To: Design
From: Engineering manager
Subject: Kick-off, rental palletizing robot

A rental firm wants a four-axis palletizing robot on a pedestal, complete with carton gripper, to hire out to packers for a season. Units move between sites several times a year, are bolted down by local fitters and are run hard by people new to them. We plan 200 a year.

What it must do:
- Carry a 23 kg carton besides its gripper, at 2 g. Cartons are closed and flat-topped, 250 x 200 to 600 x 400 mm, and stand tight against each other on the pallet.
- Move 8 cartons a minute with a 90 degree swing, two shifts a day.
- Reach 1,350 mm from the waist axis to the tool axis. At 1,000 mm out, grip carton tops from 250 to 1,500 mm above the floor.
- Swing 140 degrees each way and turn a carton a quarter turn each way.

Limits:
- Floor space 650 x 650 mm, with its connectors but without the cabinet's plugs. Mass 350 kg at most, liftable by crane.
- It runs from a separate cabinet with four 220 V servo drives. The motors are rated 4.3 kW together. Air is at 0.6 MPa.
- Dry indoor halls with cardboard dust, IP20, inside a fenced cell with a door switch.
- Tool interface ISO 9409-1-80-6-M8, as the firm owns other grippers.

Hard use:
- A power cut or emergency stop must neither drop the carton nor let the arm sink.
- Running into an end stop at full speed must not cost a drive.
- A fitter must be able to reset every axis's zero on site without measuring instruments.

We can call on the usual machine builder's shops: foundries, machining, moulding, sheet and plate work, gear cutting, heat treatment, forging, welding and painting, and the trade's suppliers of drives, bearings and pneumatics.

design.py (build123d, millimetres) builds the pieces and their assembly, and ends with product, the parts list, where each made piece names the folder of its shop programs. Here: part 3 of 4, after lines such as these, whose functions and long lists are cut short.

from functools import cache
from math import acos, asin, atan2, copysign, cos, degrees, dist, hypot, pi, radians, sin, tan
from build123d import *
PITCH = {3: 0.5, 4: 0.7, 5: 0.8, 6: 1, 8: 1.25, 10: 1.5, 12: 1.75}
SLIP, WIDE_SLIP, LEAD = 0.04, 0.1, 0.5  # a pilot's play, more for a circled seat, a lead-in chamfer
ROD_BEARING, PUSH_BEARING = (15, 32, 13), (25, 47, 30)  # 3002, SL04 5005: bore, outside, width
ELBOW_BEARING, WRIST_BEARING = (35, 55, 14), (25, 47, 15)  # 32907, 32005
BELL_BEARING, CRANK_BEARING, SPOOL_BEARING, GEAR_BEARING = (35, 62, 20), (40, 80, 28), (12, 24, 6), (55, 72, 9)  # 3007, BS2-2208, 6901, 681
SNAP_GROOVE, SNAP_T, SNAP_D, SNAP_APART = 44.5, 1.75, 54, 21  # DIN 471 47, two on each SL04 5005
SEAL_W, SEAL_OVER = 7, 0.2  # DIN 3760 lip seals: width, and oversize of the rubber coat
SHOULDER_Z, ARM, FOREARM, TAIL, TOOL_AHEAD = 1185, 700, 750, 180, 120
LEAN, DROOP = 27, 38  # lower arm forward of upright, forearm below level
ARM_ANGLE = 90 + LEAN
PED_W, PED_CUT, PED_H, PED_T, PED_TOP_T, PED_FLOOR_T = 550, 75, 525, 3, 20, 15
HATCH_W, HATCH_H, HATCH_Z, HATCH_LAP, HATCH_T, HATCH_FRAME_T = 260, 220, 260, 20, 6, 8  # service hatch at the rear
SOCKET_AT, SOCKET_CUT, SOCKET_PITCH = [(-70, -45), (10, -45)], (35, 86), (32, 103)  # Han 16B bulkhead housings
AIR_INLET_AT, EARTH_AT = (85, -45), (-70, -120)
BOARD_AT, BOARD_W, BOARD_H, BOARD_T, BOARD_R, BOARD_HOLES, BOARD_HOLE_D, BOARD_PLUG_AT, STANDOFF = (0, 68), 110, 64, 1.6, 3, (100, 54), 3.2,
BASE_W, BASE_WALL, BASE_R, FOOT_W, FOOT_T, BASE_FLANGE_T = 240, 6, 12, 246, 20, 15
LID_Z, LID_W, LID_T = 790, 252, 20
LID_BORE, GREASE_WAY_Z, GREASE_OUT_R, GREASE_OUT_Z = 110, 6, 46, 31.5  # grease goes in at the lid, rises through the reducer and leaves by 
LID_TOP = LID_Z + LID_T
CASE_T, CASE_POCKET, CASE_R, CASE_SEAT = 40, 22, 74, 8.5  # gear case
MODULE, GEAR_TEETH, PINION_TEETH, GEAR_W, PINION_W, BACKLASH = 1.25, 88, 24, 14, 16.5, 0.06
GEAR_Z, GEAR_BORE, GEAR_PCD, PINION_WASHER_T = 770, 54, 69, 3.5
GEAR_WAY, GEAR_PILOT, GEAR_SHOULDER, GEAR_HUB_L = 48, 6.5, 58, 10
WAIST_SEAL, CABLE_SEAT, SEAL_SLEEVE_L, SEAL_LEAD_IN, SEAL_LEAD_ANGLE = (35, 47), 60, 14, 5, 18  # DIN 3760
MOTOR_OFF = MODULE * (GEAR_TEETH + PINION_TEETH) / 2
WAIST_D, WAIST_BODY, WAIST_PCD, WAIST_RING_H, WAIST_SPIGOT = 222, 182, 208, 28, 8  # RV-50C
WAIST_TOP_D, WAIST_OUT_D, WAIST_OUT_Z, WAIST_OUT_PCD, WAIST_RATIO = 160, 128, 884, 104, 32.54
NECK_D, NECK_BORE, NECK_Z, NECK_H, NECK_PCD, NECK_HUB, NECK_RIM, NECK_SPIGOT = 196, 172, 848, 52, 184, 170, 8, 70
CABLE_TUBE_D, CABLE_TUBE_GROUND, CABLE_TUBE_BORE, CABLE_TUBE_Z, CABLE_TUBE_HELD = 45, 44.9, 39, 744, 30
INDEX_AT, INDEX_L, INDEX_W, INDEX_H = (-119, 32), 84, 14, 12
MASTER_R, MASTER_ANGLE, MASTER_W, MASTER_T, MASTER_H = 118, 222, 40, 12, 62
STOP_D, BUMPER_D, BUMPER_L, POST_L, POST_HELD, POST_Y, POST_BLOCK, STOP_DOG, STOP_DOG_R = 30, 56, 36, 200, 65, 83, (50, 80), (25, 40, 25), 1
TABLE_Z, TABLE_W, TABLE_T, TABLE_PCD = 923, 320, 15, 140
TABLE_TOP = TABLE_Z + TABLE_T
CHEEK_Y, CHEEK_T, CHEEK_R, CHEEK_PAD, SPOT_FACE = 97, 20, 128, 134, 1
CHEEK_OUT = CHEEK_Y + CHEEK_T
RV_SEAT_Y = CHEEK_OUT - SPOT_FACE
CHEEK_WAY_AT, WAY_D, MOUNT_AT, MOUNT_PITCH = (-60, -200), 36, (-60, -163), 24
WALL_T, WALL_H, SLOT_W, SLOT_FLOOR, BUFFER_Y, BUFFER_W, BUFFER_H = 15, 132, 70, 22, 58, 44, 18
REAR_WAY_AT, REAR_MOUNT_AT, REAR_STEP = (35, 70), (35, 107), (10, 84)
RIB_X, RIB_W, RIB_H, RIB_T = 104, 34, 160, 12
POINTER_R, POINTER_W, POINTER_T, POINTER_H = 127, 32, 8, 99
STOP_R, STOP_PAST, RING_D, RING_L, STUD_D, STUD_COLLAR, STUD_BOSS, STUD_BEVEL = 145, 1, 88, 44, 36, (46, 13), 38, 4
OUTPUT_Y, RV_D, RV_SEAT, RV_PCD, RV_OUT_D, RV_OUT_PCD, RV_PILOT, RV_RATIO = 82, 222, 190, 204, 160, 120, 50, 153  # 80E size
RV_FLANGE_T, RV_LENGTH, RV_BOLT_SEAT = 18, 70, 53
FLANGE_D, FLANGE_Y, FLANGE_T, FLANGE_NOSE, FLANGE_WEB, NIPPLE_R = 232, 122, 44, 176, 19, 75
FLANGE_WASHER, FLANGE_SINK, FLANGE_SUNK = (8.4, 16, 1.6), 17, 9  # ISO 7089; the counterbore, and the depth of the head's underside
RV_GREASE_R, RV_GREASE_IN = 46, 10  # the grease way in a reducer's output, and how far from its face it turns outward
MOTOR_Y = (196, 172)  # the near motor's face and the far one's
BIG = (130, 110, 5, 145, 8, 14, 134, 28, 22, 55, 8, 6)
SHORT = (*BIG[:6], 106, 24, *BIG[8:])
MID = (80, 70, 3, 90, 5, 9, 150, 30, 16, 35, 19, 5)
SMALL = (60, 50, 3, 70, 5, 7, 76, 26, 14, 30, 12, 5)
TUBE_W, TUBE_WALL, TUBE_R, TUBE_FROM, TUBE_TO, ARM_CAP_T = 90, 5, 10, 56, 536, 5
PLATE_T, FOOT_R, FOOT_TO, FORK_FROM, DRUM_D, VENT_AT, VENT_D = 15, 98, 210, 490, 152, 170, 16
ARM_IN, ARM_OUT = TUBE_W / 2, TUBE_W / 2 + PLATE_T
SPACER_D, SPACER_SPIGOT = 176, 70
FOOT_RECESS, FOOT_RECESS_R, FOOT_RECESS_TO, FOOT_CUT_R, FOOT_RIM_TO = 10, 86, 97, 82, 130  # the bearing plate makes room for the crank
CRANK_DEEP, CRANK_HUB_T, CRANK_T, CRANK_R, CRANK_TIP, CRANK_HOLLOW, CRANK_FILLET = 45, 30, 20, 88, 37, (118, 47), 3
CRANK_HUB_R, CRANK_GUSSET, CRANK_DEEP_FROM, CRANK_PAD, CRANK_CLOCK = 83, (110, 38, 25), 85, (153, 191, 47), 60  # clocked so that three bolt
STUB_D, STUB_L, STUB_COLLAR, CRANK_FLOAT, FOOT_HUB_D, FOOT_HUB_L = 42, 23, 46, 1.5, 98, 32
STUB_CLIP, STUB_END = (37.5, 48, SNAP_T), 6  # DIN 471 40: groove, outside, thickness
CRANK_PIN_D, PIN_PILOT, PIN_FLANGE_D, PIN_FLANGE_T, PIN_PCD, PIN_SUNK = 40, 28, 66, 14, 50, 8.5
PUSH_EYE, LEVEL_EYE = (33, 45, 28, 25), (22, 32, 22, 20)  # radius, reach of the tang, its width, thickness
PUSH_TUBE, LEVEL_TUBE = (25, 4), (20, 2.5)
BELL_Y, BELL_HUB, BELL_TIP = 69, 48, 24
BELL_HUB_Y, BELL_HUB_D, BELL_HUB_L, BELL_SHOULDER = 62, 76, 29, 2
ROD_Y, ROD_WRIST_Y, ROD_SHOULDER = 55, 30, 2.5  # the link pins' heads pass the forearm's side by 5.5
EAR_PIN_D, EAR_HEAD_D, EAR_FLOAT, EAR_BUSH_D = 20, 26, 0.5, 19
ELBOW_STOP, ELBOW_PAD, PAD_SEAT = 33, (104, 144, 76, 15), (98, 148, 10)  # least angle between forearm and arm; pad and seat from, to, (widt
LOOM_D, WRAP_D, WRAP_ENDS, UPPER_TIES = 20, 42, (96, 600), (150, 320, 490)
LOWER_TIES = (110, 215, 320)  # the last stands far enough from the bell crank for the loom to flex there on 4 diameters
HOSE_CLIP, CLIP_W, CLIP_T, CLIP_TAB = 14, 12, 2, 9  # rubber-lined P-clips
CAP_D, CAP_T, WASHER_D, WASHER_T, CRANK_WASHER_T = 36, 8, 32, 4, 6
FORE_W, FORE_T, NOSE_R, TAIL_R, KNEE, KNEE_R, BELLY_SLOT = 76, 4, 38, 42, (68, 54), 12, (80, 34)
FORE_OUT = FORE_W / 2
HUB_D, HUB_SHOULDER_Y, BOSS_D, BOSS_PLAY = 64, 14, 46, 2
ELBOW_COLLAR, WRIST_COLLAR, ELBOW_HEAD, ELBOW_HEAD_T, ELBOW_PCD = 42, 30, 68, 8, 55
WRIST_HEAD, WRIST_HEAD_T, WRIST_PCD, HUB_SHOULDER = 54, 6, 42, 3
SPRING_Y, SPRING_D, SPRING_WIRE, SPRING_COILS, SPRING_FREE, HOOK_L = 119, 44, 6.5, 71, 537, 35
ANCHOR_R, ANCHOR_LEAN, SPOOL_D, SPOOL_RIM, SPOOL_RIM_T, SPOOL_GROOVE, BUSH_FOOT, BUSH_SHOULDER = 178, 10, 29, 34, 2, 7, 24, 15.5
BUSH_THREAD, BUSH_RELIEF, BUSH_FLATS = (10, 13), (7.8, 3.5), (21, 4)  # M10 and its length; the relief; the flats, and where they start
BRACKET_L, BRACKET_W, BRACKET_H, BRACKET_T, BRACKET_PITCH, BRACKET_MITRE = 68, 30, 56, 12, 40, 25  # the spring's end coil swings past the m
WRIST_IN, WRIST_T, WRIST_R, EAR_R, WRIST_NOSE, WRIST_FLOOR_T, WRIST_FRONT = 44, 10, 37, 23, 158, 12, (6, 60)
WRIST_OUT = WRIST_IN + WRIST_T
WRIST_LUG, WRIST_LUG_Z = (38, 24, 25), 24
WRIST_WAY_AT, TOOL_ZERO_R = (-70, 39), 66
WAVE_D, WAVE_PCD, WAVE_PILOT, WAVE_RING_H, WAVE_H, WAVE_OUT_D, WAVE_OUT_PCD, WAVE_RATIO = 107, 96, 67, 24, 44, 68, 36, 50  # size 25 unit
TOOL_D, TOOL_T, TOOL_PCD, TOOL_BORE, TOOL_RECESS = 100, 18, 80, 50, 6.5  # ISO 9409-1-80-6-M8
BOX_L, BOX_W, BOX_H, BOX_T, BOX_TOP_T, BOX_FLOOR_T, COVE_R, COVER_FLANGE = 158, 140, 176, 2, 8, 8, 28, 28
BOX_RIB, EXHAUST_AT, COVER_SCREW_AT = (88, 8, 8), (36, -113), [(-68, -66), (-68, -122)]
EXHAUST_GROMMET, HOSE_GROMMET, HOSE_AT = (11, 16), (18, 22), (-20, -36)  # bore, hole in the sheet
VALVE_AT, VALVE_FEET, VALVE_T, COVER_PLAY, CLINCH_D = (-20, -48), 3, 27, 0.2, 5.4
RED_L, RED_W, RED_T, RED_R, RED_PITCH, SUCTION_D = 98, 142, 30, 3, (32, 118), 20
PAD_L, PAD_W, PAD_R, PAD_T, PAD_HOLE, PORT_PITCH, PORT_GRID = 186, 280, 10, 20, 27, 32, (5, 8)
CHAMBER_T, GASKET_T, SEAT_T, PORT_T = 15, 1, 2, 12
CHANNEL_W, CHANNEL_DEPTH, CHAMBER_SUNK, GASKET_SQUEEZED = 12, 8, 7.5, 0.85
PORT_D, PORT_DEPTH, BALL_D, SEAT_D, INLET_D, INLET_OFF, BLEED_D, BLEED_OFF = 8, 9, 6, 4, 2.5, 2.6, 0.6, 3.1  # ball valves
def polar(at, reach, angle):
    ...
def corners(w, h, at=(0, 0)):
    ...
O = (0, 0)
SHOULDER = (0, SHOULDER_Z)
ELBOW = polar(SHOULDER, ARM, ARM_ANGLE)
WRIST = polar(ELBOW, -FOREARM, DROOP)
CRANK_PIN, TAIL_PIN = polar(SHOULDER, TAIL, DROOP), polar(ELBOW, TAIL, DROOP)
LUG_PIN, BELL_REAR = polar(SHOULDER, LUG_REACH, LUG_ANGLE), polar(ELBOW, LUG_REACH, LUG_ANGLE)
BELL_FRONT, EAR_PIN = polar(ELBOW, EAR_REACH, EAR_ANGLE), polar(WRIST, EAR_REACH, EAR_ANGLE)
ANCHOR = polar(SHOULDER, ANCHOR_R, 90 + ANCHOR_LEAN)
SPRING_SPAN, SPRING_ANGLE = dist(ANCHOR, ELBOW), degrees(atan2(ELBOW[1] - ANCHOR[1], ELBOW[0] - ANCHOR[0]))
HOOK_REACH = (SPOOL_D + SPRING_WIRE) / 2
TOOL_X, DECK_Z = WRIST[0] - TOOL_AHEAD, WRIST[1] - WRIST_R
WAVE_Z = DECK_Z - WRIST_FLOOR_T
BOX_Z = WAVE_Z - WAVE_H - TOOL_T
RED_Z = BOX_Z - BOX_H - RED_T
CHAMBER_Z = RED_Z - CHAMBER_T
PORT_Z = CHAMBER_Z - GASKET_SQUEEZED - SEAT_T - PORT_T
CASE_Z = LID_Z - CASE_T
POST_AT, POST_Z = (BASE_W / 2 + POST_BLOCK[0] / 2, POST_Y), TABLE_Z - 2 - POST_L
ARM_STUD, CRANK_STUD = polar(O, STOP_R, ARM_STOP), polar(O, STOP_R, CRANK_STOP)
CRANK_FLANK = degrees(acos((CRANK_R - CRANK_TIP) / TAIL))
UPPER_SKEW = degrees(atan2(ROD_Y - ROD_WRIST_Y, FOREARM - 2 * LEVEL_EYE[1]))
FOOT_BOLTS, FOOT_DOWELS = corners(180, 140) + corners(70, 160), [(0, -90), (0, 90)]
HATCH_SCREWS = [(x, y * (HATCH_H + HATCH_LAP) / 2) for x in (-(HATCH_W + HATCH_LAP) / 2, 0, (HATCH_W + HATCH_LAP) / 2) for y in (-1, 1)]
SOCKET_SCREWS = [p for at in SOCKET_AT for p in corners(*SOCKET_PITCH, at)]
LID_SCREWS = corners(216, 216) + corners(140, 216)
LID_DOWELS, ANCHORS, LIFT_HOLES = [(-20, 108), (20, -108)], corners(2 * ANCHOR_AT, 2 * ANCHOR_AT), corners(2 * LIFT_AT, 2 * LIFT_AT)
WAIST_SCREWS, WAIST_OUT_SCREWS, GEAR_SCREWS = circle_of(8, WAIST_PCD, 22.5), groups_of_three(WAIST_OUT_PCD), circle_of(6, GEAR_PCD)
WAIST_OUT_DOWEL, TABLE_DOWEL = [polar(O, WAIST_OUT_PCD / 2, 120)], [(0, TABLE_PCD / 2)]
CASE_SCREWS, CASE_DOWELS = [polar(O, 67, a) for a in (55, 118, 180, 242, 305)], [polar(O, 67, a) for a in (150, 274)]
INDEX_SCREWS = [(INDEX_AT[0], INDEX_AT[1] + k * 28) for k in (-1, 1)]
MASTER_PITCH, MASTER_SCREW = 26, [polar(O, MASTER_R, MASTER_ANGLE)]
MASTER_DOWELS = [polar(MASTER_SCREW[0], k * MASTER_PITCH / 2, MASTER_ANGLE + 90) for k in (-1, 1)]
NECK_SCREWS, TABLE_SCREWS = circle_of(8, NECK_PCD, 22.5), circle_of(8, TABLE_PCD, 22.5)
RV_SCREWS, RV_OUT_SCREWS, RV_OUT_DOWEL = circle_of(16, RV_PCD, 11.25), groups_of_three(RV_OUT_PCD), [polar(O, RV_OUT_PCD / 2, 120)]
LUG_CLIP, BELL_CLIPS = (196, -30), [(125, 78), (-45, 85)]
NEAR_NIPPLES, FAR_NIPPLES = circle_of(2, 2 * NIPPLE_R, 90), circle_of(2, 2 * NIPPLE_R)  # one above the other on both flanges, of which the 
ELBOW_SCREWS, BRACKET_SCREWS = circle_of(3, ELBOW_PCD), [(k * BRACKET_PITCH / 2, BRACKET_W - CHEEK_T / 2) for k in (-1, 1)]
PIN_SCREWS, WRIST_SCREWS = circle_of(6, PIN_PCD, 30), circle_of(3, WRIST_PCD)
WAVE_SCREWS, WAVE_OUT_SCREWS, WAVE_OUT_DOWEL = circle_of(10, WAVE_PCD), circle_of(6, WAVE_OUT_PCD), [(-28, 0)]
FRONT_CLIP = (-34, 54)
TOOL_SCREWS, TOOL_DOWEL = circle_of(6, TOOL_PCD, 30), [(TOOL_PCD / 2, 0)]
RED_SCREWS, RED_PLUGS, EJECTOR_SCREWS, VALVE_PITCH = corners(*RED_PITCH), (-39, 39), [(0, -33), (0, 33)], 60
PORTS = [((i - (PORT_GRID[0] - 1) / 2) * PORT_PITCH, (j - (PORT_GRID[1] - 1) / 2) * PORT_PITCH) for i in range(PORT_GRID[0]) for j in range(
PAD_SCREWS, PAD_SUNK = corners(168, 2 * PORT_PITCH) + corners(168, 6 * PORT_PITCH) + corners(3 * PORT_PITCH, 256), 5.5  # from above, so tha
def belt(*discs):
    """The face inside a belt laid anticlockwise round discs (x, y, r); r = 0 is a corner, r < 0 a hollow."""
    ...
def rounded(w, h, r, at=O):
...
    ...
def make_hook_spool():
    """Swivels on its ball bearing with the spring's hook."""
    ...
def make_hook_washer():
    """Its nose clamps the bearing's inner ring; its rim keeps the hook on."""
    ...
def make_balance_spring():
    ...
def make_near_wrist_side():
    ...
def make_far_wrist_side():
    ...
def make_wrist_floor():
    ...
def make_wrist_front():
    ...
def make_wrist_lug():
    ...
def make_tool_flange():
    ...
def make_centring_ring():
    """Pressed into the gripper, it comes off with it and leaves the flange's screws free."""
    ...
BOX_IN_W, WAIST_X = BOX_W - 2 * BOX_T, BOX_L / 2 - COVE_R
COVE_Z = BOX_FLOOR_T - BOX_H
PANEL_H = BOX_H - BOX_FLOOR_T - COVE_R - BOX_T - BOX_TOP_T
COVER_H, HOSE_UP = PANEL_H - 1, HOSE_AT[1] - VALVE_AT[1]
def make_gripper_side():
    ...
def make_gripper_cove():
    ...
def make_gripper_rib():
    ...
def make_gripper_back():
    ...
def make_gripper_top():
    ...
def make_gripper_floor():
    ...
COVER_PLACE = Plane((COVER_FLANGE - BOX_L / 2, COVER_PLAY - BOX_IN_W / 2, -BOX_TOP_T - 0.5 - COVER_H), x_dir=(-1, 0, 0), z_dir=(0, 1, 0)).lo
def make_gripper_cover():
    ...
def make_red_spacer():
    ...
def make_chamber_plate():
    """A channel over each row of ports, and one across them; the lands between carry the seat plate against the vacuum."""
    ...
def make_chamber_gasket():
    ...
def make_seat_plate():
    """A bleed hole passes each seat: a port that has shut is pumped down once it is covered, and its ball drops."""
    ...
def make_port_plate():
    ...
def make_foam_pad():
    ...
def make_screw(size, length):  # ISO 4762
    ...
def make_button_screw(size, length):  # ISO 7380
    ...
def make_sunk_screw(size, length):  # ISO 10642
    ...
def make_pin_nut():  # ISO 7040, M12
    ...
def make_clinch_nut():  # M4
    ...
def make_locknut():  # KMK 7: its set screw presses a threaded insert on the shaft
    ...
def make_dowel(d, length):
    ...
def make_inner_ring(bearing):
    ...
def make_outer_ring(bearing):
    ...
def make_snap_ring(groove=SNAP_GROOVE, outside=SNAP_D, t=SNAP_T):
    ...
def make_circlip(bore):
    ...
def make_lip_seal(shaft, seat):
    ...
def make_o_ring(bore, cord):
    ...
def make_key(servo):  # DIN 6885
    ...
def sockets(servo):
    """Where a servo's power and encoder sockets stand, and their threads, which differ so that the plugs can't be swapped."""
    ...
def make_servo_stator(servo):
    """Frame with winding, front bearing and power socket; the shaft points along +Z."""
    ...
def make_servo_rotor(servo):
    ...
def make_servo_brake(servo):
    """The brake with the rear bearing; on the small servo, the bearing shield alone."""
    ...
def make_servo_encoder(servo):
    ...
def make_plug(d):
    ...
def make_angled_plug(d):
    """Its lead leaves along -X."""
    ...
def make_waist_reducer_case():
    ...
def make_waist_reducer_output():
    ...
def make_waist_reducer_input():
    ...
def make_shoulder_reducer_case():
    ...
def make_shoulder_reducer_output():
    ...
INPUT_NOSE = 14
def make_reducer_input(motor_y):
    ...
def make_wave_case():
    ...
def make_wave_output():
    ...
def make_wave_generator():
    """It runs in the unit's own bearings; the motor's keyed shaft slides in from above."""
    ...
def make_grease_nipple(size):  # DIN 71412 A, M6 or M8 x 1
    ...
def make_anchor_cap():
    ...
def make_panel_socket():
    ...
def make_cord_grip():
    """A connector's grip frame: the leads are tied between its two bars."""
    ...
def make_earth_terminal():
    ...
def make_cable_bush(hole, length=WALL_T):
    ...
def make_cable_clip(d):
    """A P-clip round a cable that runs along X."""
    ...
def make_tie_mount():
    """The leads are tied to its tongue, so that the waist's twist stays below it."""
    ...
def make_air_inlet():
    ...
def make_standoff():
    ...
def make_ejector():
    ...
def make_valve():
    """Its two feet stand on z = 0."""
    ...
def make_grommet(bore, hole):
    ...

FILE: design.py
@cache
def make_ball():
    with BuildPart() as p:
        Sphere(BALL_D / 2)
    return p.part


LOOM_OFF = (LEVEL_TUBE[0] + LOOM_D) / 2 + 0.5


@cache
def make_cable_tie():
    r = LEVEL_TUBE[0] / 2
    with BuildPart() as p:
        slab(belt((0, 0, r + 1.2), (LOOM_OFF, 0, LOOM_D / 2 + 1.5)), 7)
        cut_out(belt((0, 0, r), (LOOM_OFF, 0, LOOM_D / 2 + 0.3)), 7, 7)
        slab(rounded(5, 7, 1, (LOOM_OFF + LOOM_D / 2 + 3, 0)), 7)
    return p.part


# ======================================================================== placing
ROBOT, OWN, FLIP = Rot(0, 0, 90), Location(), Rot(180, 0, 0)
NEAR, FAR = -1, 1
SIDES = (NEAR, FAR)


def side(at, y, angle=0, out=NEAR, on=ROBOT):
    """A frame on the pivot at (x, z): its X along angle, its Z toward the near or the far side."""
    return on * Plane((at[0], y, at[1]), x_dir=(cos(radians(angle)), 0, sin(radians(angle))), z_dir=(0, out, 0)).location


def along(at, y, angle, start=0):
    """A frame whose Z runs along a link and whose Y is the robot's."""
    x, z = polar(at, start, angle)
    return ROBOT * Plane((x, y, z), x_dir=(sin(radians(angle)), 0, -cos(radians(angle))), z_dir=(cos(radians(angle)), 0, sin(radians(angle)))).location


def facing(x, y, z, on=ROBOT):
    """A frame whose Z is the robot's +x and whose Y is up."""
    return on * Pos(x, y, z) * Plane.YZ.location


def spots(frame, places, z, turn=Location()):
    return [frame * Pos(x, y, z) * turn for x, y in places]


HATCH, TOOL = facing(PED_W / 2, 0, HATCH_Z), ROBOT * Pos(TOOL_X, 0, 0)
BOX = TOOL * Pos(0, 0, BOX_Z)
FORE = side(ELBOW, 0, DROOP)
CRANK = side(SHOULDER, CRANK_DEEP - OUTPUT_Y, DROOP)
OUTPUTS = [side(SHOULDER, NEAR * OUTPUT_Y, DROOP + CRANK_CLOCK), side(SHOULDER, FAR * OUTPUT_Y, ARM_ANGLE, FAR)]
FLANGES = [side(SHOULDER, NEAR * FLANGE_Y), side(SHOULDER, FAR * FLANGE_Y, 270, FAR)]
NIPPLES = [*[p for f, y, at in zip(FLANGES, MOTOR_Y, (NEAR_NIPPLES, FAR_NIPPLES)) for p in spots(f, at, y - FLANGE_Y)],
           *[f * Rot(0, 0, a) * Pos(rim, RV_GREASE_R * sin(radians(-a)), -RV_GREASE_IN) * Rot(0, 90, 0) for f, a, rim in zip(OUTPUTS, (CRANK_FLANK - CRANK_CLOCK, 0), (CRANK_R, SPACER_D / 2))]]
BIG_MOTORS = [f * Pos(0, 0, y - FLANGE_Y) * Rot(0, 180, 0) for f, y in zip(FLANGES, MOTOR_Y)]
INPUTS = [f * Pos(0, 0, OUTPUT_Y - FLANGE_Y) * Rot(0, 0, 180) for f in FLANGES]
MID_MOTOR = ROBOT * Pos(MOTOR_OFF, 0, CASE_Z)
MID_ROTOR = MID_MOTOR * Rot(0, 0, 180 / PINION_TEETH)
SMALL_MOTOR = TOOL * Pos(0, 0, DECK_Z) * Rot(0, 0, -90) * FLIP
WAVE = TOOL * Pos(0, 0, WAVE_Z)
BRACKETS = [ROBOT * Pos(0, k * (CHEEK_OUT - BRACKET_W), SHOULDER_Z) * Rot(0, -ANCHOR_LEAN, 0) * Pos(0, 0, CHEEK_PAD) * Rot(0, 0, 90 - 90 * k) for k in SIDES]
SPRINGS = [along(ANCHOR, k * SPRING_Y, SPRING_ANGLE, -HOOK_REACH) for k in SIDES]
PUSH_EYES = [side(CRANK_PIN, -PUSH_EYE[3] / 2, ARM_ANGLE, FAR), side(TAIL_PIN, -PUSH_EYE[3] / 2, ARM_ANGLE + 180, FAR)]
LEVEL_EYES = [side(at, y - LEVEL_EYE[3] / 2, angle, FAR) for at, y, angle in
              ((LUG_PIN, ROD_Y, ARM_ANGLE), (BELL_REAR, ROD_Y, ARM_ANGLE + 180), (BELL_FRONT, ROD_Y, DROOP + 180), (EAR_PIN, ROD_WRIST_Y, DROOP))]
LINK_PINS = [side(at, ROD_BEARING_Y, 0, FAR) for at in (LUG_PIN, BELL_REAR, BELL_FRONT)]
LOWER_ROD = along(LUG_PIN, ROD_Y, ARM_ANGLE, LEVEL_EYE[1])

UPPER_ROD = along(BELL_FRONT, ROD_Y, DROOP + 180, LEVEL_EYE[1]) * Rot(0, 0, -90) * Rot(0, UPPER_SKEW, 0)
UPPER_LOOM = UPPER_ROD * Rot(0, 0, 180)  # the loom lies behind the lower rod and on the far side of the upper one, where no link closes on it
VALVE = facing(BOX_T - BOX_L / 2, *VALVE_AT, BOX)
CAP, EARTH = side(WRIST, -WRIST_OUT), HATCH * Pos(*EARTH_AT, -PED_T - HATCH_FRAME_T) * FLIP
PIN_ENDS, EAR_END = [p * Pos(0, 0, LINK_GRIP) for p in LINK_PINS], side(EAR_PIN, WRIST_OUT, 0, FAR)
CRANK_END, TAIL_END = side(CRANK_PIN, PUSH_BEARING[2] / 2, 0, FAR), side(TAIL_PIN, WASHER_T - FORE_OUT)
FOOT_SEAT_Y = FOOT_RECESS - ARM_OUT
PAIR = lambda at, y, on=ROBOT: [side(at, k * y, 0, k, on) for k in SIDES]
ON_CHEEKS = lambda at: [side((at[0], SHOULDER_Z + at[1]), k * CHEEK_Y, 0, -k) for k in SIDES]
MOUNTS = [*ON_CHEEKS(MOUNT_AT), facing(CHEEK_R - WALL_T, REAR_MOUNT_AT[0], TABLE_TOP + REAR_MOUNT_AT[1]) * FLIP]
SPOOLS = PAIR(ANCHOR, SHAFT_END) + PAIR(ELBOW, SHAFT_END)
ON_SHOULDER, ON_ELBOW = ROBOT * Pos(0, 0, SHOULDER_Z), ROBOT * Pos(ELBOW[0], 0, ELBOW[1])
STUDS = [side(CRANK_STUD, -CHEEK_Y, 0, FAR, ON_SHOULDER), side(ARM_STUD, CHEEK_Y, on=ON_SHOULDER)]
PADS = [side(ELBOW, 0, ARM_ANGLE + 180 + k * ELBOW_STOP) * Rot(90 * k, 0, 0) * Pos(0, 0, NOSE_R) for k in SIDES]
POST, DOG_ANGLE = ROBOT * Pos(*POST_AT, POST_Z), 180 + degrees(atan2(POST_AT[1], POST_AT[0]))
CLIPS = [side(LUG_CLIP, BELL_Y, 90, on=ON_SHOULDER), *[side(at, BELL_Y + PLATE_T, 180, FAR, ON_ELBOW) for at in BELL_CLIPS]]
WRIST_CLIP = facing(WRIST[0] - WRIST_NOSE, FRONT_CLIP[0], DECK_Z + FRONT_CLIP[1]) * FLIP * Rot(0, 0, -90)
WRIST_WAY = side((WRIST[0] + WRIST_WAY_AT[0], WRIST[1] + WRIST_WAY_AT[1]), WRIST_OUT, 0, FAR)

if __name__ == "__main__":
    assembly = Compound(children=[
        ROBOT * make_pedestal_floor(),  # Pedestal floor-1
        *[ROBOT * Rot(0, 0, a) * Pos(-PANEL_HALF, -PED_W / 2, PED_H) * Rot(-90, 0, 0) * make_pedestal_panel() for a in (0, 180, 270)],  # Pedestal panel
        ROBOT * Rot(0, 0, 90) * Pos(-PANEL_HALF, -PED_W / 2, PED_H) * Rot(-90, 0, 0) * make_pedestal_rear_panel(),  # Pedestal rear panel-1
        HATCH * Pos(0, 0, -PED_T - HATCH_FRAME_T) * make_hatch_frame(),  # Hatch frame-1
        ROBOT * Pos(0, 0, PED_H - PED_TOP_T) * make_pedestal_top(),  # Pedestal top-1
        *[p * make_anchor_cap() for p in spots(ROBOT, ANCHORS, PED_H)],  # Anchor cap
        EARTH * make_earth_terminal(),  # Earth terminal-1
        EARTH * Pos(0, 0, 1) * make_screw(5, 8),  # Earth screw-1
        HATCH * make_connector_plate(),  # Connector plate-1
        *[p * make_button_screw(5, 16) for p in spots(HATCH, HATCH_SCREWS, HATCH_T)],  # Hatch screw
        HATCH * Pos(*SOCKET_AT[0], HATCH_T) * make_panel_socket(),  # Power connector-1
        HATCH * Pos(*SOCKET_AT[0], HATCH_T) * make_cord_grip(),  # Power cord grip-1
        HATCH * Pos(*SOCKET_AT[1], HATCH_T) * make_panel_socket(),  # Signal connector-1
        HATCH * Pos(*SOCKET_AT[1], HATCH_T) * make_cord_grip(),  # Signal cord grip-1
        *[p * make_screw(4, 10) for p in spots(HATCH, SOCKET_SCREWS, HATCH_T + 4)],  # Connector screw
        HATCH * Pos(*AIR_INLET_AT, HATCH_T) * make_air_inlet(),  # Air inlet-1
        *[p * make_standoff() for p in spots(HATCH, corners(*BOARD_HOLES, BOARD_AT), 0, FLIP)],  # Standoff
        HATCH * Pos(*BOARD_AT, -STANDOFF) * FLIP * make_battery_board(),  # Battery board-1
        *[p * make_screw(3, 6) for p in spots(HATCH, corners(*BOARD_HOLES, BOARD_AT), -STANDOFF - BOARD_T, FLIP)],  # Board screw
        *[p * make_dowel(10, 30) for p in spots(ROBOT, FOOT_DOWELS, PED_H - 18)],  # Foot dowel
        ROBOT * Pos(0, 0, PED_H) * make_base_foot(),  # Base foot-1
        ROBOT * Pos(0, 0, PED_H + FOOT_T) * make_base_tube(),  # Base tube-1
        ROBOT * Pos(0, 0, LID_Z - BASE_FLANGE_T) * make_base_flange(),  # Base flange-1
        POST * Pos(0, 0, POST_HELD - POST_BLOCK[1]) * make_post_block(),  # Post block-1
        *[p * make_dowel(10, 30) for p in spots(ROBOT, LID_DOWELS, LID_Z - BASE_FLANGE_T)],  # Lid dowel
        *[p * make_screw(12, 40) for p in spots(ROBOT, FOOT_BOLTS, PED_H - PED_TOP_T, FLIP)],  # Foot bolt
        ROBOT * Pos(0, 0, LID_Z) * make_base_lid(),  # Base lid-1
        *[p * make_screw(10, 35) for p in spots(ROBOT, LID_SCREWS, LID_TOP)],  # Lid screw
        ROBOT * Pos(0, 0, LID_TOP) * make_waist_reducer_case(),  # Waist reducer case-1
        ROBOT * Pos(0, 0, LID_TOP) * make_waist_reducer_output(),  # Waist reducer output-1
        ROBOT * Pos(0, 0, GEAR_Z + GEAR_W) * make_waist_reducer_input(),  # Waist reducer input-1
        *[p * make_screw(8, 45) for p in spots(ROBOT, WAIST_SCREWS, LID_TOP + WAIST_RING_H)],  # Waist reducer screw
        ROBOT * Pos(0, 0, GEAR_Z) * make_centre_gear(),  # Centre gear-1
        *[p * make_screw(5, 16) for p in spots(ROBOT, GEAR_SCREWS, GEAR_Z + 6, FLIP)],  # Gear screw
        ROBOT * Pos(0, 0, GEAR_Z - GEAR_HUB_L) * make_outer_ring(GEAR_BEARING),  # Gear bearing outer-1
        ROBOT * Pos(0, 0, GEAR_Z - GEAR_HUB_L) * make_inner_ring(GEAR_BEARING),  # Gear bearing inner-1
        *[p * make_dowel(6, 20) for p in spots(ROBOT, CASE_DOWELS, LID_Z - 9)],  # Case dowel
        ROBOT * Pos(0, 0, CASE_Z) * make_gear_case(),  # Gear case-1
        *[p * make_screw(6, 50) for p in spots(ROBOT, CASE_SCREWS, CASE_Z, FLIP)],  # Gear case screw
        ROBOT * Pos(0, LID_W / 2, LID_Z + GREASE_WAY_Z) * Rot(-90, 0, 0) * make_grease_nipple(8),  # Waist grease nipple-1
        facing(NECK_HUB / 2, 0, WAIST_OUT_Z + GREASE_OUT_Z) * make_grease_nipple(8),  # Waist grease nipple-2
        ROBOT * Pos(0, 0, LID_Z - CASE_POCKET - CASE_SEAT - SEAL_W - LEAD) * make_lip_seal(CABLE_TUBE_GROUND, CABLE_SEAT),  # Cable tube seal-1
        MID_MOTOR * Pos(0, 0, MID[2] + 1) * make_lip_seal(*WAIST_SEAL),  # Waist motor seal-1
        MID_MOTOR * make_servo_stator(MID),  # Waist motor stator-1
        MID_ROTOR * make_servo_rotor(MID),  # Waist motor rotor-1
        MID_MOTOR * Pos(0, 0, -MID[6]) * make_servo_brake(MID),  # Waist motor brake-1
        MID_MOTOR * make_servo_encoder(MID),  # Waist motor encoder-1
        MID_ROTOR * make_key(MID),  # Waist key-1
        MID_ROTOR * Pos(0, 0, MID[10] - SEAL_SLEEVE_L - 0.5) * make_seal_sleeve(),  # Seal sleeve-1
        MID_ROTOR * Pos(0, 0, MID[10]) * make_waist_pinion(),  # Waist pinion-1
        MID_ROTOR * Pos(0, 0, MID[10] + PINION_W) * make_pinion_washer(),  # Pinion washer-1
        MID_ROTOR * Pos(0, 0, MID[10] + PINION_W + PINION_WASHER_T) * make_sunk_screw(5, 16),  # Pinion screw-1
        *[p * make_screw(5, 20) for p in spots(MID_MOTOR, motor_screws(MID), -MID[5], FLIP)],  # Waist motor screw
        MID_MOTOR * sockets(MID)[0][0] * make_plug(17),  # Waist power plug-1
        MID_MOTOR * sockets(MID)[1][0] * make_plug(12),  # Waist encoder plug-1
        ROBOT * Pos(*INDEX_AT, LID_TOP) * make_index_bar(),  # Index bar-1
        *[p * make_screw(5, 16) for p in spots(ROBOT, INDEX_SCREWS, LID_TOP + INDEX_H - 6)],  # Index screw
        Rot(0, 0, MASTER_ANGLE) * facing(MASTER_R - MASTER_T / 2, 0, LID_TOP) * make_mastering_block(),  # Mastering block-1
        *[p * make_dowel(6, 20) for p in spots(ROBOT, MASTER_DOWELS, LID_TOP - 10)],  # Block dowel
        ROBOT * Pos(*MASTER_SCREW[0], LID_Z) * FLIP * make_screw(6, 30),  # Block screw-1
        POST * make_stop_post(),  # Stop post-1
        POST * Pos(0, 0, POST_HELD - POST_BLOCK[1]) * FLIP * make_screw(10, 30),  # Stop screw-1
        POST * Pos(0, 0, POST_L - BUMPER_L) * ring(STOP_D - 0.5, BUMPER_D, BUMPER_L),  # Stop bumper-1
        *[p * make_dowel(10, 30) for p in spots(ROBOT, WAIST_OUT_DOWEL, WAIST_OUT_Z - 15) + spots(ROBOT, TABLE_DOWEL, TABLE_Z - 15)],  # Neck dowel
        ROBOT * Pos(0, 0, WAIST_OUT_Z) * make_neck_flange(),  # Neck flange-1
        ROBOT * Pos(0, 0, NECK_Z) * make_neck_sleeve(),  # Neck sleeve-1
        *[p * make_screw(5, 16) for p in spots(ROBOT, NECK_SCREWS, NECK_Z + NECK_H + NECK_RIM)],  # Neck screw
        ROBOT * Pos(0, 0, CABLE_TUBE_Z) * make_cable_tube(),  # Cable tube-1
        ROBOT * Pos(0, 0, TABLE_Z + 6) * make_cable_bush(CABLE_TUBE_BORE),  # Waist grommet-1
        *[p * make_screw(10, 40) for p in spots(ROBOT, WAIST_OUT_SCREWS, TABLE_Z - 14)],  # Waist output screw
        ROBOT * Pos(0, 0, TABLE_Z) * make_turntable_plate(),  # Turntable plate-1
        side(SHOULDER, -CHEEK_Y) * make_near_cheek(),  # Near cheek-1
        side(SHOULDER, CHEEK_OUT) * make_far_cheek(),  # Far cheek-1
        facing(-CHEEK_R, 0, TABLE_TOP) * make_front_wall(),  # Front wall-1
        facing(CHEEK_R - WALL_T, 0, TABLE_TOP) * make_rear_wall(),  # Rear wall-1
        *[Rot(0, 0, a) * facing(x - RIB_T / 2, CHEEK_OUT, TABLE_TOP) * make_cheek_rib() for a in (180, 0) for x in (-RIB_X, RIB_X)],  # Cheek rib
        side(SHOULDER, BELL_Y + PLATE_T) * make_levelling_lug(),  # Levelling lug-1
        facing(-POINTER_R - POINTER_T, 0, TABLE_Z) * make_waist_pointer(),  # Waist pointer-1
        ROBOT * Rot(0, 0, DOG_ANGLE) * Pos(STOP_DOG_R, 0, TABLE_Z - STOP_DOG[2]) * make_stop_dog(),  # Stop dog-1
        STUDS[0] * make_stop_stud(),  # Stop stud-1
        STUDS[1] * make_long_stop_stud(),  # Long stop stud-1
        *[p * Pos(0, 0, STUD_COLLAR[1] + z) * ring(STUD_D - 0.5, RING_D, RING_L) for p, z in zip(STUDS, (0, PLATE_T))],  # Ring bumper
        *[p * make_screw(10, 30) for p in spots(ROBOT, TABLE_SCREWS, TABLE_TOP)],  # Turntable screw
        *[facing(-CHEEK_R, k * BUFFER_Y, TABLE_TOP + WALL_H) * make_buffer() for k in SIDES],  # Buffer
        *[p * make_cable_bush(WAY_D) for p in [*ON_CHEEKS(CHEEK_WAY_AT), facing(CHEEK_R, REAR_WAY_AT[0], TABLE_TOP + REAR_WAY_AT[1])]],  # Cable bush
        *[p * make_tie_mount() for p in MOUNTS],  # Tie mount
        *[p * make_screw(6, 12) for f in MOUNTS for p in spots(f, mount_holes(), 3)],  # Mount screw
        *[p * make_cable_clip(LOOM_D) for p in CLIPS],  # Loom clip
        WRIST_CLIP * make_cable_clip(HOSE_CLIP),  # Hose clip-1
        *[p * Pos(*clip_hole(O, 0, d), CLIP_T) * make_screw(6, 8) for p, d in zip([*CLIPS, WRIST_CLIP], [LOOM_D] * 3 + [HOSE_CLIP])],  # Clip screw
        *[side(SHOULDER, k * OUTPUT_Y, 0, k) * make_shoulder_reducer_case() for k in SIDES],  # Shoulder reducer case
        *[p * make_shoulder_reducer_output() for p in OUTPUTS],  # Shoulder reducer output
        INPUTS[0] * make_reducer_input(MOTOR_Y[0]),  # Crank input gear-1
        INPUTS[1] * make_reducer_input(MOTOR_Y[1]),  # Arm input gear-1
        *[p * make_screw(12, 70) for p in spots(OUTPUTS[0], RV_OUT_SCREWS, RV_BOLT_SEAT)],  # Crank bolt
        *[p * make_screw(12, 90) for p in spots(OUTPUTS[1], RV_OUT_SCREWS, RV_BOLT_SEAT)],  # Arm bolt
        OUTPUTS[0] * Pos(*RV_OUT_DOWEL[0], -20) * make_dowel(12, 32),  # Crank dowel-1
        OUTPUTS[1] * Pos(*RV_OUT_DOWEL[0], ARM_IN - OUTPUT_Y) * make_dowel(12, 50),  # Arm dowel-1
        *[p * make_o_ring(186, 2) for p in PAIR(SHOULDER, RV_SEAT_Y + RV_FLANGE_T + 9.35)],  # Reducer O-ring
        FLANGES[0] * make_near_motor_flange(),  # Near motor flange-1
        FLANGES[1] * make_far_motor_flange(),  # Far motor flange-1
        *[p * make_screw(8, 60) for f in FLANGES for p in spots(f, RV_SCREWS, FLANGE_T - FLANGE_SUNK)],  # Flange screw
        *[p * ring(*FLANGE_WASHER, 0) for f in FLANGES for p in spots(f, RV_SCREWS, FLANGE_T - FLANGE_SUNK, FLIP)],  # Flange washer
        *[p * Pos(0, 0, 15 - SEAL_W) * make_lip_seal(38, 55) for p in BIG_MOTORS],  # Input seal
        *[p * make_grease_nipple(6) for p in NIPPLES],  # Grease nipple
        BIG_MOTORS[0] * make_servo_stator(BIG),  # Crank motor stator-1
        BIG_MOTORS[0] * make_servo_rotor(BIG),  # Crank motor rotor-1
        BIG_MOTORS[0] * Pos(0, 0, -BIG[6]) * make_servo_brake(BIG),  # Crank motor brake-1
        BIG_MOTORS[0] * make_servo_encoder(BIG),  # Crank motor encoder-1
        BIG_MOTORS[1] * make_servo_stator(SHORT),  # Arm motor stator-1
        BIG_MOTORS[1] * make_servo_rotor(SHORT),  # Arm motor rotor-1
        BIG_MOTORS[1] * Pos(0, 0, -SHORT[6]) * make_servo_brake(SHORT),  # Arm motor brake-1
        BIG_MOTORS[1] * make_servo_encoder(SHORT),  # Arm motor encoder-1
        *[p * make_key(BIG) for p in BIG_MOTORS],  # Shoulder key
        INPUTS[0] * Pos(0, 0, INPUT_NOSE) * FLIP * make_screw(6, 55),  # Long draw screw-1
        INPUTS[1] * Pos(0, 0, INPUT_NOSE) * FLIP * make_screw(6, 35),  # Short draw screw-1
        *[p * make_screw(8, 25) for m in BIG_MOTORS for p in spots(m, motor_screws(BIG), -BIG[5], FLIP)],  # Shoulder motor screw
        *[m * sockets(servo)[0][0] * make_plug(23) for m, servo in zip(BIG_MOTORS, (BIG, SHORT))],  # Power plug
        *[m * sockets(servo)[1][0] * make_plug(17) for m, servo in zip(BIG_MOTORS, (BIG, SHORT))],  # Encoder plug
        along(SHOULDER, 0, ARM_ANGLE, TUBE_FROM) * make_arm_tube(),  # Arm tube-1
        along(SHOULDER, -ARM_IN, ARM_ANGLE + DRUM_GAP, DRUM_D / 2) * Rot(0, 180, 0) * make_arm_drum(),  # Arm drum-1
        along(SHOULDER, 0, ARM_ANGLE, TUBE_TO) * make_arm_cap(),  # Arm cap-1
        side(SHOULDER, ARM_IN, ARM_ANGLE, FAR) * make_drive_plate(),  # Drive plate-1
        side(SHOULDER, -ARM_IN, ARM_ANGLE) * make_bearing_plate(),  # Bearing plate-1
        side(SHOULDER, FOOT_SEAT_Y + FOOT_HUB_L) * make_foot_hub(),  # Foot hub-1
        side(SHOULDER, ARM_IN, ARM_ANGLE) * make_arm_dog(),  # Arm dog-1
        side(ELBOW, ARM_IN, ARM_ANGLE, FAR) * make_far_fork_plate(),  # Far fork plate-1
        side(ELBOW, -ARM_IN, ARM_ANGLE) * make_near_fork_plate(),  # Near fork plate-1
        *[p * Pos(0, 0, ELBOW_PAD[3]) * make_pad_seat() for p in PADS],  # Pad seat
        *[p * make_elbow_pad() for p in PADS],  # Elbow pad
        side(SHOULDER, ARM_OUT, ARM_ANGLE, FAR) * make_arm_spacer(),  # Arm spacer-1
        side(SHOULDER, FOOT_SEAT_Y, 0, FAR) * make_outer_ring(CRANK_BEARING),  # Crank bearing outer-1
        side(SHOULDER, FOOT_SEAT_Y, 0, FAR) * make_inner_ring(CRANK_BEARING),  # Crank bearing inner-1
        side(SHOULDER, FOOT_SEAT_Y + CRANK_BEARING[2], 0, FAR) * make_snap_ring(*STUB_CLIP),  # Stub circlip-1
        CRANK * make_crank(),  # Crank-1
        side(SHOULDER, CRANK_HUB_T - OUTPUT_Y, 0, FAR) * make_crank_stub(),  # Crank stub-1
        side(CRANK_PIN, CRANK_DEEP - OUTPUT_Y, DROOP, FAR) * make_crank_pin(),  # Crank pin-1
        *[p * make_screw(8, 50) for p in spots(side(CRANK_PIN, -OUTPUT_Y, DROOP), PIN_SCREWS, -PIN_SUNK)],  # Crank pin screw
        CRANK_END * make_crank_washer(),  # Crank washer-1
        CRANK_END * Pos(0, 0, CRANK_WASHER_T) * make_sunk_screw(8, 25),  # Crank washer screw-1
        TAIL_END * make_pin_washer(),  # Pin washer-1
        TAIL_END * Pos(0, 0, WASHER_T) * make_screw(8, 20),  # Pin screw-1
        *[p * make_push_rod_eye() for p in PUSH_EYES],  # Push rod eye
        along(CRANK_PIN, 0, ARM_ANGLE, PUSH_EYE[1]) * make_push_rod_tube(),  # Push rod tube-1
        *[p * Pos(0, 0, (PUSH_EYE[3] - PUSH_BEARING[2]) / 2) * make_outer_ring(PUSH_BEARING) for p in PUSH_EYES],  # Push bearing outer
        *[p * Pos(0, 0, (PUSH_EYE[3] - PUSH_BEARING[2]) / 2) * make_inner_ring(PUSH_BEARING) for p in PUSH_EYES],  # Push bearing inner
        *[p * make_snap_ring() for at in (CRANK_PIN, TAIL_PIN) for p in PAIR(at, SNAP_APART / 2)],  # Snap ring
        side(ELBOW, BELL_BEARING_Y + BELL_BEARING[2], 0, FAR) * make_circlip(BELL_BEARING[1]),  # Large circlip-1
        *[p * make_levelling_eye() for p in LEVEL_EYES],  # Levelling eye
        LOWER_ROD * make_lower_rod_tube(),  # Lower rod tube-1
        UPPER_ROD * Pos(0, 0, UPPER_GAP) * make_upper_rod_tube(),  # Upper rod tube-1
        *[p * Pos(0, 0, ROD_SHOULDER) * make_outer_ring(ROD_BEARING) for p in LEVEL_EYES],  # Rod bearing outer
        *[p * Pos(0, 0, ROD_SHOULDER) * make_inner_ring(ROD_BEARING) for p in LEVEL_EYES],  # Rod bearing inner
        *[p * Pos(0, 0, ROD_SHOULDER + ROD_BEARING[2]) * make_circlip(32) for p in LEVEL_EYES],  # Small circlip
        *[p * make_link_pin() for p in LINK_PINS],  # Link pin
        *[p * Pos(0, 0, LINK_GRIP - PLATE_T) * make_link_spacer() for p in LINK_PINS],  # Link spacer
        side(EAR_PIN, -WRIST_OUT - EAR_FLOAT, 0, FAR) * make_ear_pin(),  # Ear pin-1
        side(EAR_PIN, WRIST_IN, 0, FAR) * make_ear_bush(),  # Ear bush-1
        *[p * ring(*NUT_WASHER, 0) for p in PIN_ENDS],  # Nut washer
        EAR_END * ring(*EAR_WASHER, 0),  # Ear washer-1
        *[p * make_pin_nut() for p in (*[end * Pos(0, 0, NUT_WASHER[2]) for end in PIN_ENDS], EAR_END * Pos(0, 0, EAR_WASHER[2]))],  # Pin nut
        *[LOWER_ROD * Pos(0, 0, z) * make_cable_tie() for z in LOWER_TIES],  # Lower tie
        *[UPPER_LOOM * Pos(0, 0, z) * make_cable_tie() for z in UPPER_TIES],  # Upper tie
        *[FORE * Pos(0, 0, z) * make_forearm_side() for z in (FORE_OUT - FORE_T, -FORE_OUT)],  # Forearm side
        FORE * Pos(*polar(NOSE_DISC, NOSE_R, 90 + RISE), -FORE_IN_W / 2) * Rot(0, 0, RISE) * Rot(90, 0, 0) * make_forearm_top(),  # Forearm top-1
        FORE * Pos(0, -NOSE_R, 0) * Rot(-90, 0, 0) * make_forearm_bottom(),  # Forearm bottom-1
        FORE * Pos(BULKHEAD_X, FORE_T - NOSE_R, 0) * Rot(0, 90, 0) * make_forearm_bulkhead(),  # Forearm bulkhead-1
        side(ELBOW, FORE_OUT) * make_elbow_hub(),  # Elbow hub-1
        side(WRIST, FORE_OUT) * make_wrist_hub(),  # Wrist hub-1
        side(TAIL_PIN, -BOSS_Y) * make_near_tail_boss(),  # Near tail boss-1
        side(TAIL_PIN, BOSS_Y + BOSS_PLAY, 0, FAR) * make_far_tail_boss(),  # Far tail boss-1
        side(TAIL_PIN, FORE_OUT) * make_tail_pin(),  # Tail pin-1
        *[p * make_outer_ring(ELBOW_BEARING) for p in PAIR(ELBOW, HUB_SHOULDER_Y)],  # Elbow bearing cup
        *[p * make_inner_ring(ELBOW_BEARING) for p in PAIR(ELBOW, HUB_SHOULDER_Y)],  # Elbow bearing cone
        *[p * FLIP * make_lip_seal(ELBOW_COLLAR, ELBOW_BEARING[1]) for p in PAIR(ELBOW, FORE_OUT - 1)],  # Elbow seal
        *[p * make_outer_ring(WRIST_BEARING) for p in PAIR(WRIST, HUB_SHOULDER_Y)],  # Wrist bearing cup
        *[p * make_inner_ring(WRIST_BEARING) for p in PAIR(WRIST, HUB_SHOULDER_Y)],  # Wrist bearing cone
        *[p * FLIP * make_lip_seal(WRIST_COLLAR, WRIST_BEARING[1]) for p in PAIR(WRIST, FORE_OUT - 1)],  # Wrist seal

        side(ELBOW, 0, ARM_ANGLE, FAR) * make_elbow_shaft(),  # Elbow shaft-1
        *[p * make_screw(5, 20) for p in spots(side(ELBOW, -ARM_OUT, ARM_ANGLE), ELBOW_SCREWS, ELBOW_HEAD_T)],  # Elbow screw
        *[p * make_elbow_sleeve() for p in PAIR(ELBOW, ELBOW_IN)],  # Elbow sleeve
        side(ELBOW, 0) * make_elbow_cone_spacer(),  # Elbow cone spacer-1
        side(ELBOW, ARM_OUT, 0, FAR) * make_fork_spacer(),  # Fork spacer-1
        side(ELBOW, BELL_Y + PLATE_T) * make_bell_crank(),  # Bell crank-1
        side(ELBOW, BELL_HUB_Y, 0, FAR) * make_bell_hub(),  # Bell hub-1
        side(ELBOW, BELL_BEARING_Y, 0, FAR) * make_outer_ring(BELL_BEARING),  # Bell bearing outer-1
        side(ELBOW, BELL_BEARING_Y, 0, FAR) * make_inner_ring(BELL_BEARING),  # Bell bearing inner-1
        side(ELBOW, BELL_BEARING_Y + BELL_BEARING[2], 0, FAR) * make_bell_spacer(),  # Bell spacer-1
        side(ELBOW, LOCKNUT_Y, 0, FAR) * make_locknut(),  # Locknut-1
        *[p * make_spring_bracket() for p in BRACKETS],  # Spring bracket
        *[p * make_screw(8, 25) for f in BRACKETS for p in spots(f, BRACKET_SCREWS, BRACKET_T)],  # Bracket screw
        *[p * make_spool_bush() for p in SPOOLS],  # Spool bush
        *[p * Pos(0, 0, SPOOL_FROM) * ring(*SPOOL_BEARING, 0.3) for p in SPOOLS],  # Spool bearing
        *[p * Pos(0, 0, SPOOL_FROM) * make_hook_spool() for p in SPOOLS],  # Hook spool
        *[p * Pos(0, 0, SPOOL_TO) * make_hook_washer() for p in SPOOLS],  # Hook washer
        *[p * Pos(0, 0, SPOOL_TO + 1 + WASHER_T) * make_screw(6, 16) for p in SPOOLS],  # Spool screw
        *[p * make_balance_spring() for p in SPRINGS],  # Balance spring
        side(WRIST, -WRIST_IN) * make_near_wrist_side(),  # Near wrist side-1
        side(WRIST, WRIST_OUT) * make_far_wrist_side(),  # Far wrist side-1
        WRIST_WAY * make_cable_bush(WAY_D, WRIST_T),  # Wrist grommet-1
        WAVE * make_wrist_floor(),  # Wrist floor-1
        facing(WRIST[0] - WRIST_NOSE, 0, DECK_Z) * make_wrist_front(),  # Wrist front-1
        side((WRIST[0] - WRIST_NOSE, DECK_Z + WRIST_LUG_Z), WRIST_LUG[2] / 2) * make_wrist_lug(),  # Wrist lug-1
        side(WRIST, 0) * make_wrist_shaft(),  # Wrist shaft-1
        *[p * make_wrist_sleeve() for p in PAIR(WRIST, WRIST_BEARING_OUT)],  # Wrist sleeve
        side(WRIST, 0) * make_wrist_cone_spacer(),  # Wrist cone spacer-1
        *[p * make_screw(5, 16) for p in spots(side(WRIST, WRIST_OUT, 0, FAR), WRIST_SCREWS, WRIST_HEAD_T)],  # Wrist shaft screw
        CAP * make_end_cap(),  # End cap-1
        CAP * Pos(0, 0, CAP_T) * make_sunk_screw(8, 25),  # Cap screw-1
        SMALL_MOTOR * make_servo_stator(SMALL),  # Wrist motor stator-1
        SMALL_MOTOR * make_servo_rotor(SMALL),  # Wrist motor rotor-1
        SMALL_MOTOR * Pos(0, 0, -SMALL[6]) * make_servo_brake(SMALL),  # Wrist motor end shield-1
        SMALL_MOTOR * make_servo_encoder(SMALL),  # Wrist motor encoder-1
        SMALL_MOTOR * make_key(SMALL),  # Wrist key-1
        SMALL_MOTOR * sockets(SMALL)[0][0] * make_angled_plug(17),  # Wrist power plug-1
        SMALL_MOTOR * sockets(SMALL)[1][0] * make_angled_plug(12),  # Wrist encoder plug-1
        *[p * make_screw(5, 12) for p in spots(SMALL_MOTOR, motor_screws(SMALL), -SMALL[5], FLIP)],  # Wrist motor screw
        WAVE * Rot(0, 0, -90) * make_wave_generator(),  # Wave generator-1
        WAVE * make_wave_case(),  # Wrist reducer case-1
        WAVE * make_wave_output(),  # Wrist reducer output-1
        *[p * make_screw(5, 30) for p in spots(WAVE, WAVE_SCREWS, -WAVE_RING_H, FLIP)],  # Wrist reducer screw
        BOX * make_tool_flange(),  # Tool flange-1
        *[p * make_screw(6, 16) for p in spots(BOX, WAVE_OUT_SCREWS, TOOL_RECESS + 6.5, FLIP)],  # Tool flange screw
        BOX * Pos(*WAVE_OUT_DOWEL[0], TOOL_T - 8) * make_dowel(6, 16),  # Flange dowel-1
        BOX * Pos(*TOOL_DOWEL[0], -7) * make_dowel(8, 16),  # Tool dowel-1
        BOX * make_centring_ring(),  # Centring ring-1
        BOX * Pos(0, 0, -BOX_TOP_T) * make_gripper_top(),  # Gripper top-1
        *[side(O, y, on=BOX) * make_gripper_side() for y in (-BOX_IN_W / 2, BOX_W / 2)],  # Gripper side
        *[BOX * Rot(0, 0, a) * Pos(BOX_L / 2, -BOX_IN_W / 2, COVE_Z + COVE_R + BOX_T) * Rot(0, 180, 0) * make_gripper_cove() for a in (0, 180)],  # Gripper cove
        *[facing(-BOX_RIB[2] / 2, BOX_W / 2, COVE_Z + 6, BOX * Rot(0, 0, a)) * make_gripper_rib() for a in (180, 0)],  # Gripper rib
        facing(BOX_L / 2 - BOX_T, 0, -BOX_TOP_T - PANEL_H, BOX) * make_gripper_back(),  # Gripper back-1
        BOX * Pos(0, 0, -BOX_H) * make_gripper_floor(),  # Gripper floor-1
        *[p * make_screw(8, 20) for p in spots(BOX, TOOL_SCREWS, -BOX_TOP_T, FLIP)],  # Gripper screw
        BOX * COVER_PLACE * make_gripper_cover(),  # Gripper cover-1
        *[side(at, k * BOX_W / 2, 0, k, BOX) * make_button_screw(4, 6) for k in SIDES for at in COVER_SCREW_AT],  # Cover screw
        *[side(at, k * (BOX_IN_W / 2 - COVER_PLAY - BOX_T), 0, -k, BOX) * make_clinch_nut() for k in SIDES for at in COVER_SCREW_AT],  # Cover nut
        VALVE * Pos(0, HOSE_UP, -BOX_T) * FLIP * make_grommet(*HOSE_GROMMET),  # Hose grommet-1
        VALVE * make_valve(),  # Vacuum valve-1
        *[VALVE * Pos(0, k * VALVE_PITCH / 2, -BOX_T) * FLIP * make_button_screw(4, 10) for k in (-1, 1)],  # Valve screw
        *[p * make_grommet(*EXHAUST_GROMMET) for p in PAIR(EXHAUST_AT, BOX_W / 2, BOX)],  # Exhaust grommet
        TOOL * Pos(0, 0, RED_Z) * make_red_spacer(),  # Red spacer-1
        *[side((x, RED_Z + RED_T - 6), k * RED_W / 2, 0, k, TOOL) * make_button_screw(4, 6) for k in SIDES for x in RED_PLUGS],  # Blanking screw
        *[TOOL * Pos(0, 0, RED_Z + z) * make_o_ring(22, 2) for z in (0.75, RED_T - 0.75)],  # Suction O-ring
        TOOL * Pos(0, 0, RED_Z + RED_T) * make_ejector(),  # Ejector-1
        *[p * make_screw(5, 16) for p in spots(TOOL, EJECTOR_SCREWS, RED_Z + RED_T + 6)],  # Ejector screw
        TOOL * Pos(0, 0, CHAMBER_Z) * make_chamber_plate(),  # Chamber plate-1
        *[p * make_screw(6, 45) for p in spots(TOOL, RED_SCREWS, CHAMBER_Z + CHAMBER_SUNK, FLIP)],  # Chamber screw
        TOOL * Pos(0, 0, CHAMBER_Z - GASKET_SQUEEZED) * make_chamber_gasket(),  # Chamber gasket-1
        TOOL * Pos(0, 0, PORT_Z + PORT_T) * make_seat_plate(),  # Seat plate-1
        TOOL * Pos(0, 0, PORT_Z) * make_port_plate(),  # Port plate-1
        *[p * make_ball() for p in spots(TOOL, PORTS, PORT_Z + PORT_T - PORT_DEPTH + BALL_D / 2)],  # Valve ball
        *[p * make_screw(5, 20) for p in spots(TOOL, PAD_SCREWS, RED_Z - PAD_SUNK)],  # Port plate screw
        TOOL * Pos(0, 0, PORT_Z - PAD_T) * make_foam_pad(),  # Foam pad-1
    ])

    # ==================================================================== product
    def every(name, count=1, first=1):
        return [f"{name}-{k}" for k in range(first, first + count)]

    def copies(*items):
        """Copies from a name (its first copy, unless it ends in a number) or a list of them."""
        return [c for item in items for c in ([item if item[-1].isdigit() or item[0] == "@" else item + "-1"] if isinstance(item, str) else item)]

    def spot(x, y, z):
        """A point or direction of the robot's own frame, in the product's."""
        return [-y, x, z]

    def xyz(at, y=0):
        return spot(at[0], y, at[1])

    def point(frame, x=0, y=0, z=0):
        return list((frame * Pos(x, y, z)).position)

    def heading(angle):
        return xyz(polar(O, 1, angle))

    # ---- Pieces
    WHITE, DARK, GOLD, BLACK, ZINC, RUBBER = "#dfe0e2 paint", "#24262e paint", "brass", "blackened steel", "zinc steel", "black rubber"
    MILD, S355, ALLOY, C45, ALU = "mild steel S235", "structural steel S355", "alloy steel 42CrMo4", "steel C45", "aluminium 6061-T6"

    def made(material, finish, *names, **more):
        return {name: {"folder": name.lower().replace(" ", "_"), "material": material, "finish": finish, **more} for name in names}

    def thread(male, d, pitch, frame, start, end, at=O):
        return {"male": male, "d": d, "pitch": pitch, "from": point(frame, *at, start), "to": point(frame, *at, end)}

    def tapped(size, places, start, end):
        return [thread(False, size, PITCH[size], OWN, start, end, at) for at in places]

    def unit(name, grams, finish="steel", material="steel", **more):
        return {"bought": name, "grams": grams, "finish": finish, "material": material, **more}

    def servo_parts(name, sold_as, servo, grams, rear="brake"):
        power, signal = [thread(True, d, 1, place, 12, 2) for place, d in sockets(servo)]
        return {f"{name} motor stator": unit(sold_as, 0.55 * grams, "black paint", "aluminium", threads=[] if servo is MID else [power]),
                f"{name} motor rotor": unit(sold_as, 0.25 * grams, threads=tapped(servo[11], [O], servo[9], servo[9] - 16)),
                f"{name} motor {rear}": unit(sold_as, 0.15 * grams),
                f"{name} motor encoder": unit(sold_as, 0.05 * grams, "black plastic", "PA6-GF30", threads=[power, signal] if servo is MID else [signal])}

    def plug(name, d, grams):
        return unit(name, grams, "black plastic", "zinc", threads=[thread(False, d, 1, OWN, 2, 12)])

    def bearing(name, sold_as, grams, rings=("outer", "inner")):
        return {f"{name} {ring_name}": unit(sold_as, grams / 2) for ring_name in rings}

    # The waist's bearings carry 840 Nm standing at full reach. The controller holds the torques of shoulder and crank to 1400 Nm together, which with springs and rods stays under their 1764.
    # In an emergency stop the rotors take nearly half of both peaks: some 2600 Nm, of the 3528 that they bear for a moment.
    WAIST_REDUCER = "hollow cycloidal reducer RV-50C 32.54:1, 490 Nm, tilting moment 1764 Nm, with main bearings and seals"
    SHOULDER_REDUCER = "cycloidal reducer RV-80E 153:1, 784 Nm, with main bearings and seals"
    WRIST_REDUCER = "strain wave reducer size 25, 50:1, 39 Nm, with input bearings and crossed-roller output bearing"
    # Socket head screws are class 12.9. All but those of the hatch, the covers and the earth go in with medium threadlocker, which also seals the threads that open into grease.
    STANDARD = {"ISO4762 M3x6": ["Board screw"], "ISO4762 M4x10": ["Connector screw"], "ISO4762 M5x12": ["Wrist motor screw"], "ISO4762 M5x20": ["Waist motor screw", "Elbow screw", "Port plate screw"],
                "ISO4762 M5x16": ["Gear screw", "Index screw", "Ejector screw", "Wrist shaft screw"], "ISO4762 M5x30": ["Wrist reducer screw"],
                "ISO4762 M6x8": ["Clip screw"], "ISO4762 M6x12": ["Mount screw"], "ISO4762 M6x16": ["Tool flange screw", "Spool screw"], "ISO4762 M6x30": ["Block screw"], "ISO4762 M6x35": ["Short draw screw"], "ISO4762 M6x45": ["Chamber screw"],
                "ISO4762 M6x50": ["Gear case screw"], "ISO4762 M6x55": ["Long draw screw"], "ISO4762 M8x20": ["Pin screw", "Gripper screw"],
                "ISO4762 M8x25": ["Shoulder motor screw", "Bracket screw"], "ISO4762 M8x45": ["Waist reducer screw"], "ISO4762 M8x50": ["Crank pin screw"],
                "ISO4762 M10x30": ["Turntable screw", "Stop screw"], "ISO4762 M10x35": ["Lid screw"], "ISO4762 M10x40": ["Waist output screw"],
                "ISO4762 M12x40": ["Foot bolt"], "ISO4762 M12x70": ["Crank bolt"], "ISO4762 M12x90": ["Arm bolt"], "ISO10642 M5x16": ["Pinion screw"], "ISO10642 M8x25": ["Cap screw", "Crank washer screw"],
                "ISO2338 6x16": ["Flange dowel"], "ISO2338 6x20": ["Case dowel", "Block dowel"], "ISO2338 8x16": ["Tool dowel"], "ISO2338 10x30": ["Foot dowel", "Lid dowel", "Neck dowel"],
                "ISO2338 12x32": ["Crank dowel"], "ISO2338 12x50": ["Arm dowel"], "ISO7040 M12": ["Pin nut"], "ISO7089 M12": ["Nut washer"]}
    pieces = {
        **made(MILD, WHITE, "Pedestal floor", "Pedestal panel", "Pedestal rear panel", "Hatch frame", "Pedestal top", "Connector plate", "Turntable plate", "Near cheek", "Far cheek", "Front wall",
               "Rear wall", "Cheek rib", "Levelling lug", "Waist pointer", "Arm tube", "Arm drum", "Arm cap", "Drive plate", "Arm dog", "Bearing plate", "Foot hub", "Far fork plate", "Near fork plate", "Push rod eye", "Push rod tube",
               "Levelling eye", "Lower rod tube", "Upper rod tube", "Forearm side", "Forearm top", "Forearm bottom", "Forearm bulkhead", "Elbow hub", "Wrist hub", "Near tail boss", "Far tail boss",
               "Bell crank", "Bell hub", "Stop dog", "Pad seat", "Near wrist side", "Far wrist side", "Wrist floor", "Wrist front", "Wrist lug",
               "Gripper top", "Gripper side", "Gripper cove", "Gripper rib", "Gripper back", "Gripper floor", "Gripper cover"),
        **made(MILD, DARK, "Base foot", "Base tube", "Base flange", "Post block", "Base lid", "Index bar", "Mastering block"),
        **made(MILD, DARK, "Spring bracket", threads=[thread(False, BUSH_THREAD[0], PITCH[BUSH_THREAD[0]], Plane.XZ.location, 0, -BRACKET_T, (0, ANCHOR_R - CHEEK_PAD))]),
        **made(S355, WHITE, "Crank", "Stop stud", "Long stop stud"), **made(S355, BLACK, "Stop post"),
        **made(C45, GOLD, "Neck flange", "Neck sleeve", "Arm spacer", "Tool flange", "Pin washer"),
        **made(C45, BLACK, "Pinion washer", "Crank stub", "End cap", "Link spacer", "Ear bush", "Elbow sleeve", "Bell spacer", "Fork spacer", "Wrist sleeve", "Centring ring", "Crank washer"),
        **made(C45, BLACK, "Spool bush", threads=[thread(True, BUSH_THREAD[0], PITCH[BUSH_THREAD[0]], OWN, -BUSH_RELIEF[1], -BUSH_THREAD[1])]),
        **made(C45, ZINC, "Hook spool", "Hook washer"),
        **made(C45, "steel", "Cable tube", "Elbow cone spacer", "Wrist cone spacer"),
        **made("case-hardening steel 16MnCr5", "steel", "Centre gear", "Waist pinion", "Seal sleeve"),
        **made(ALLOY, BLACK, "Crank pin", "Link pin", "Ear pin", "Tail pin", "Wrist shaft"),
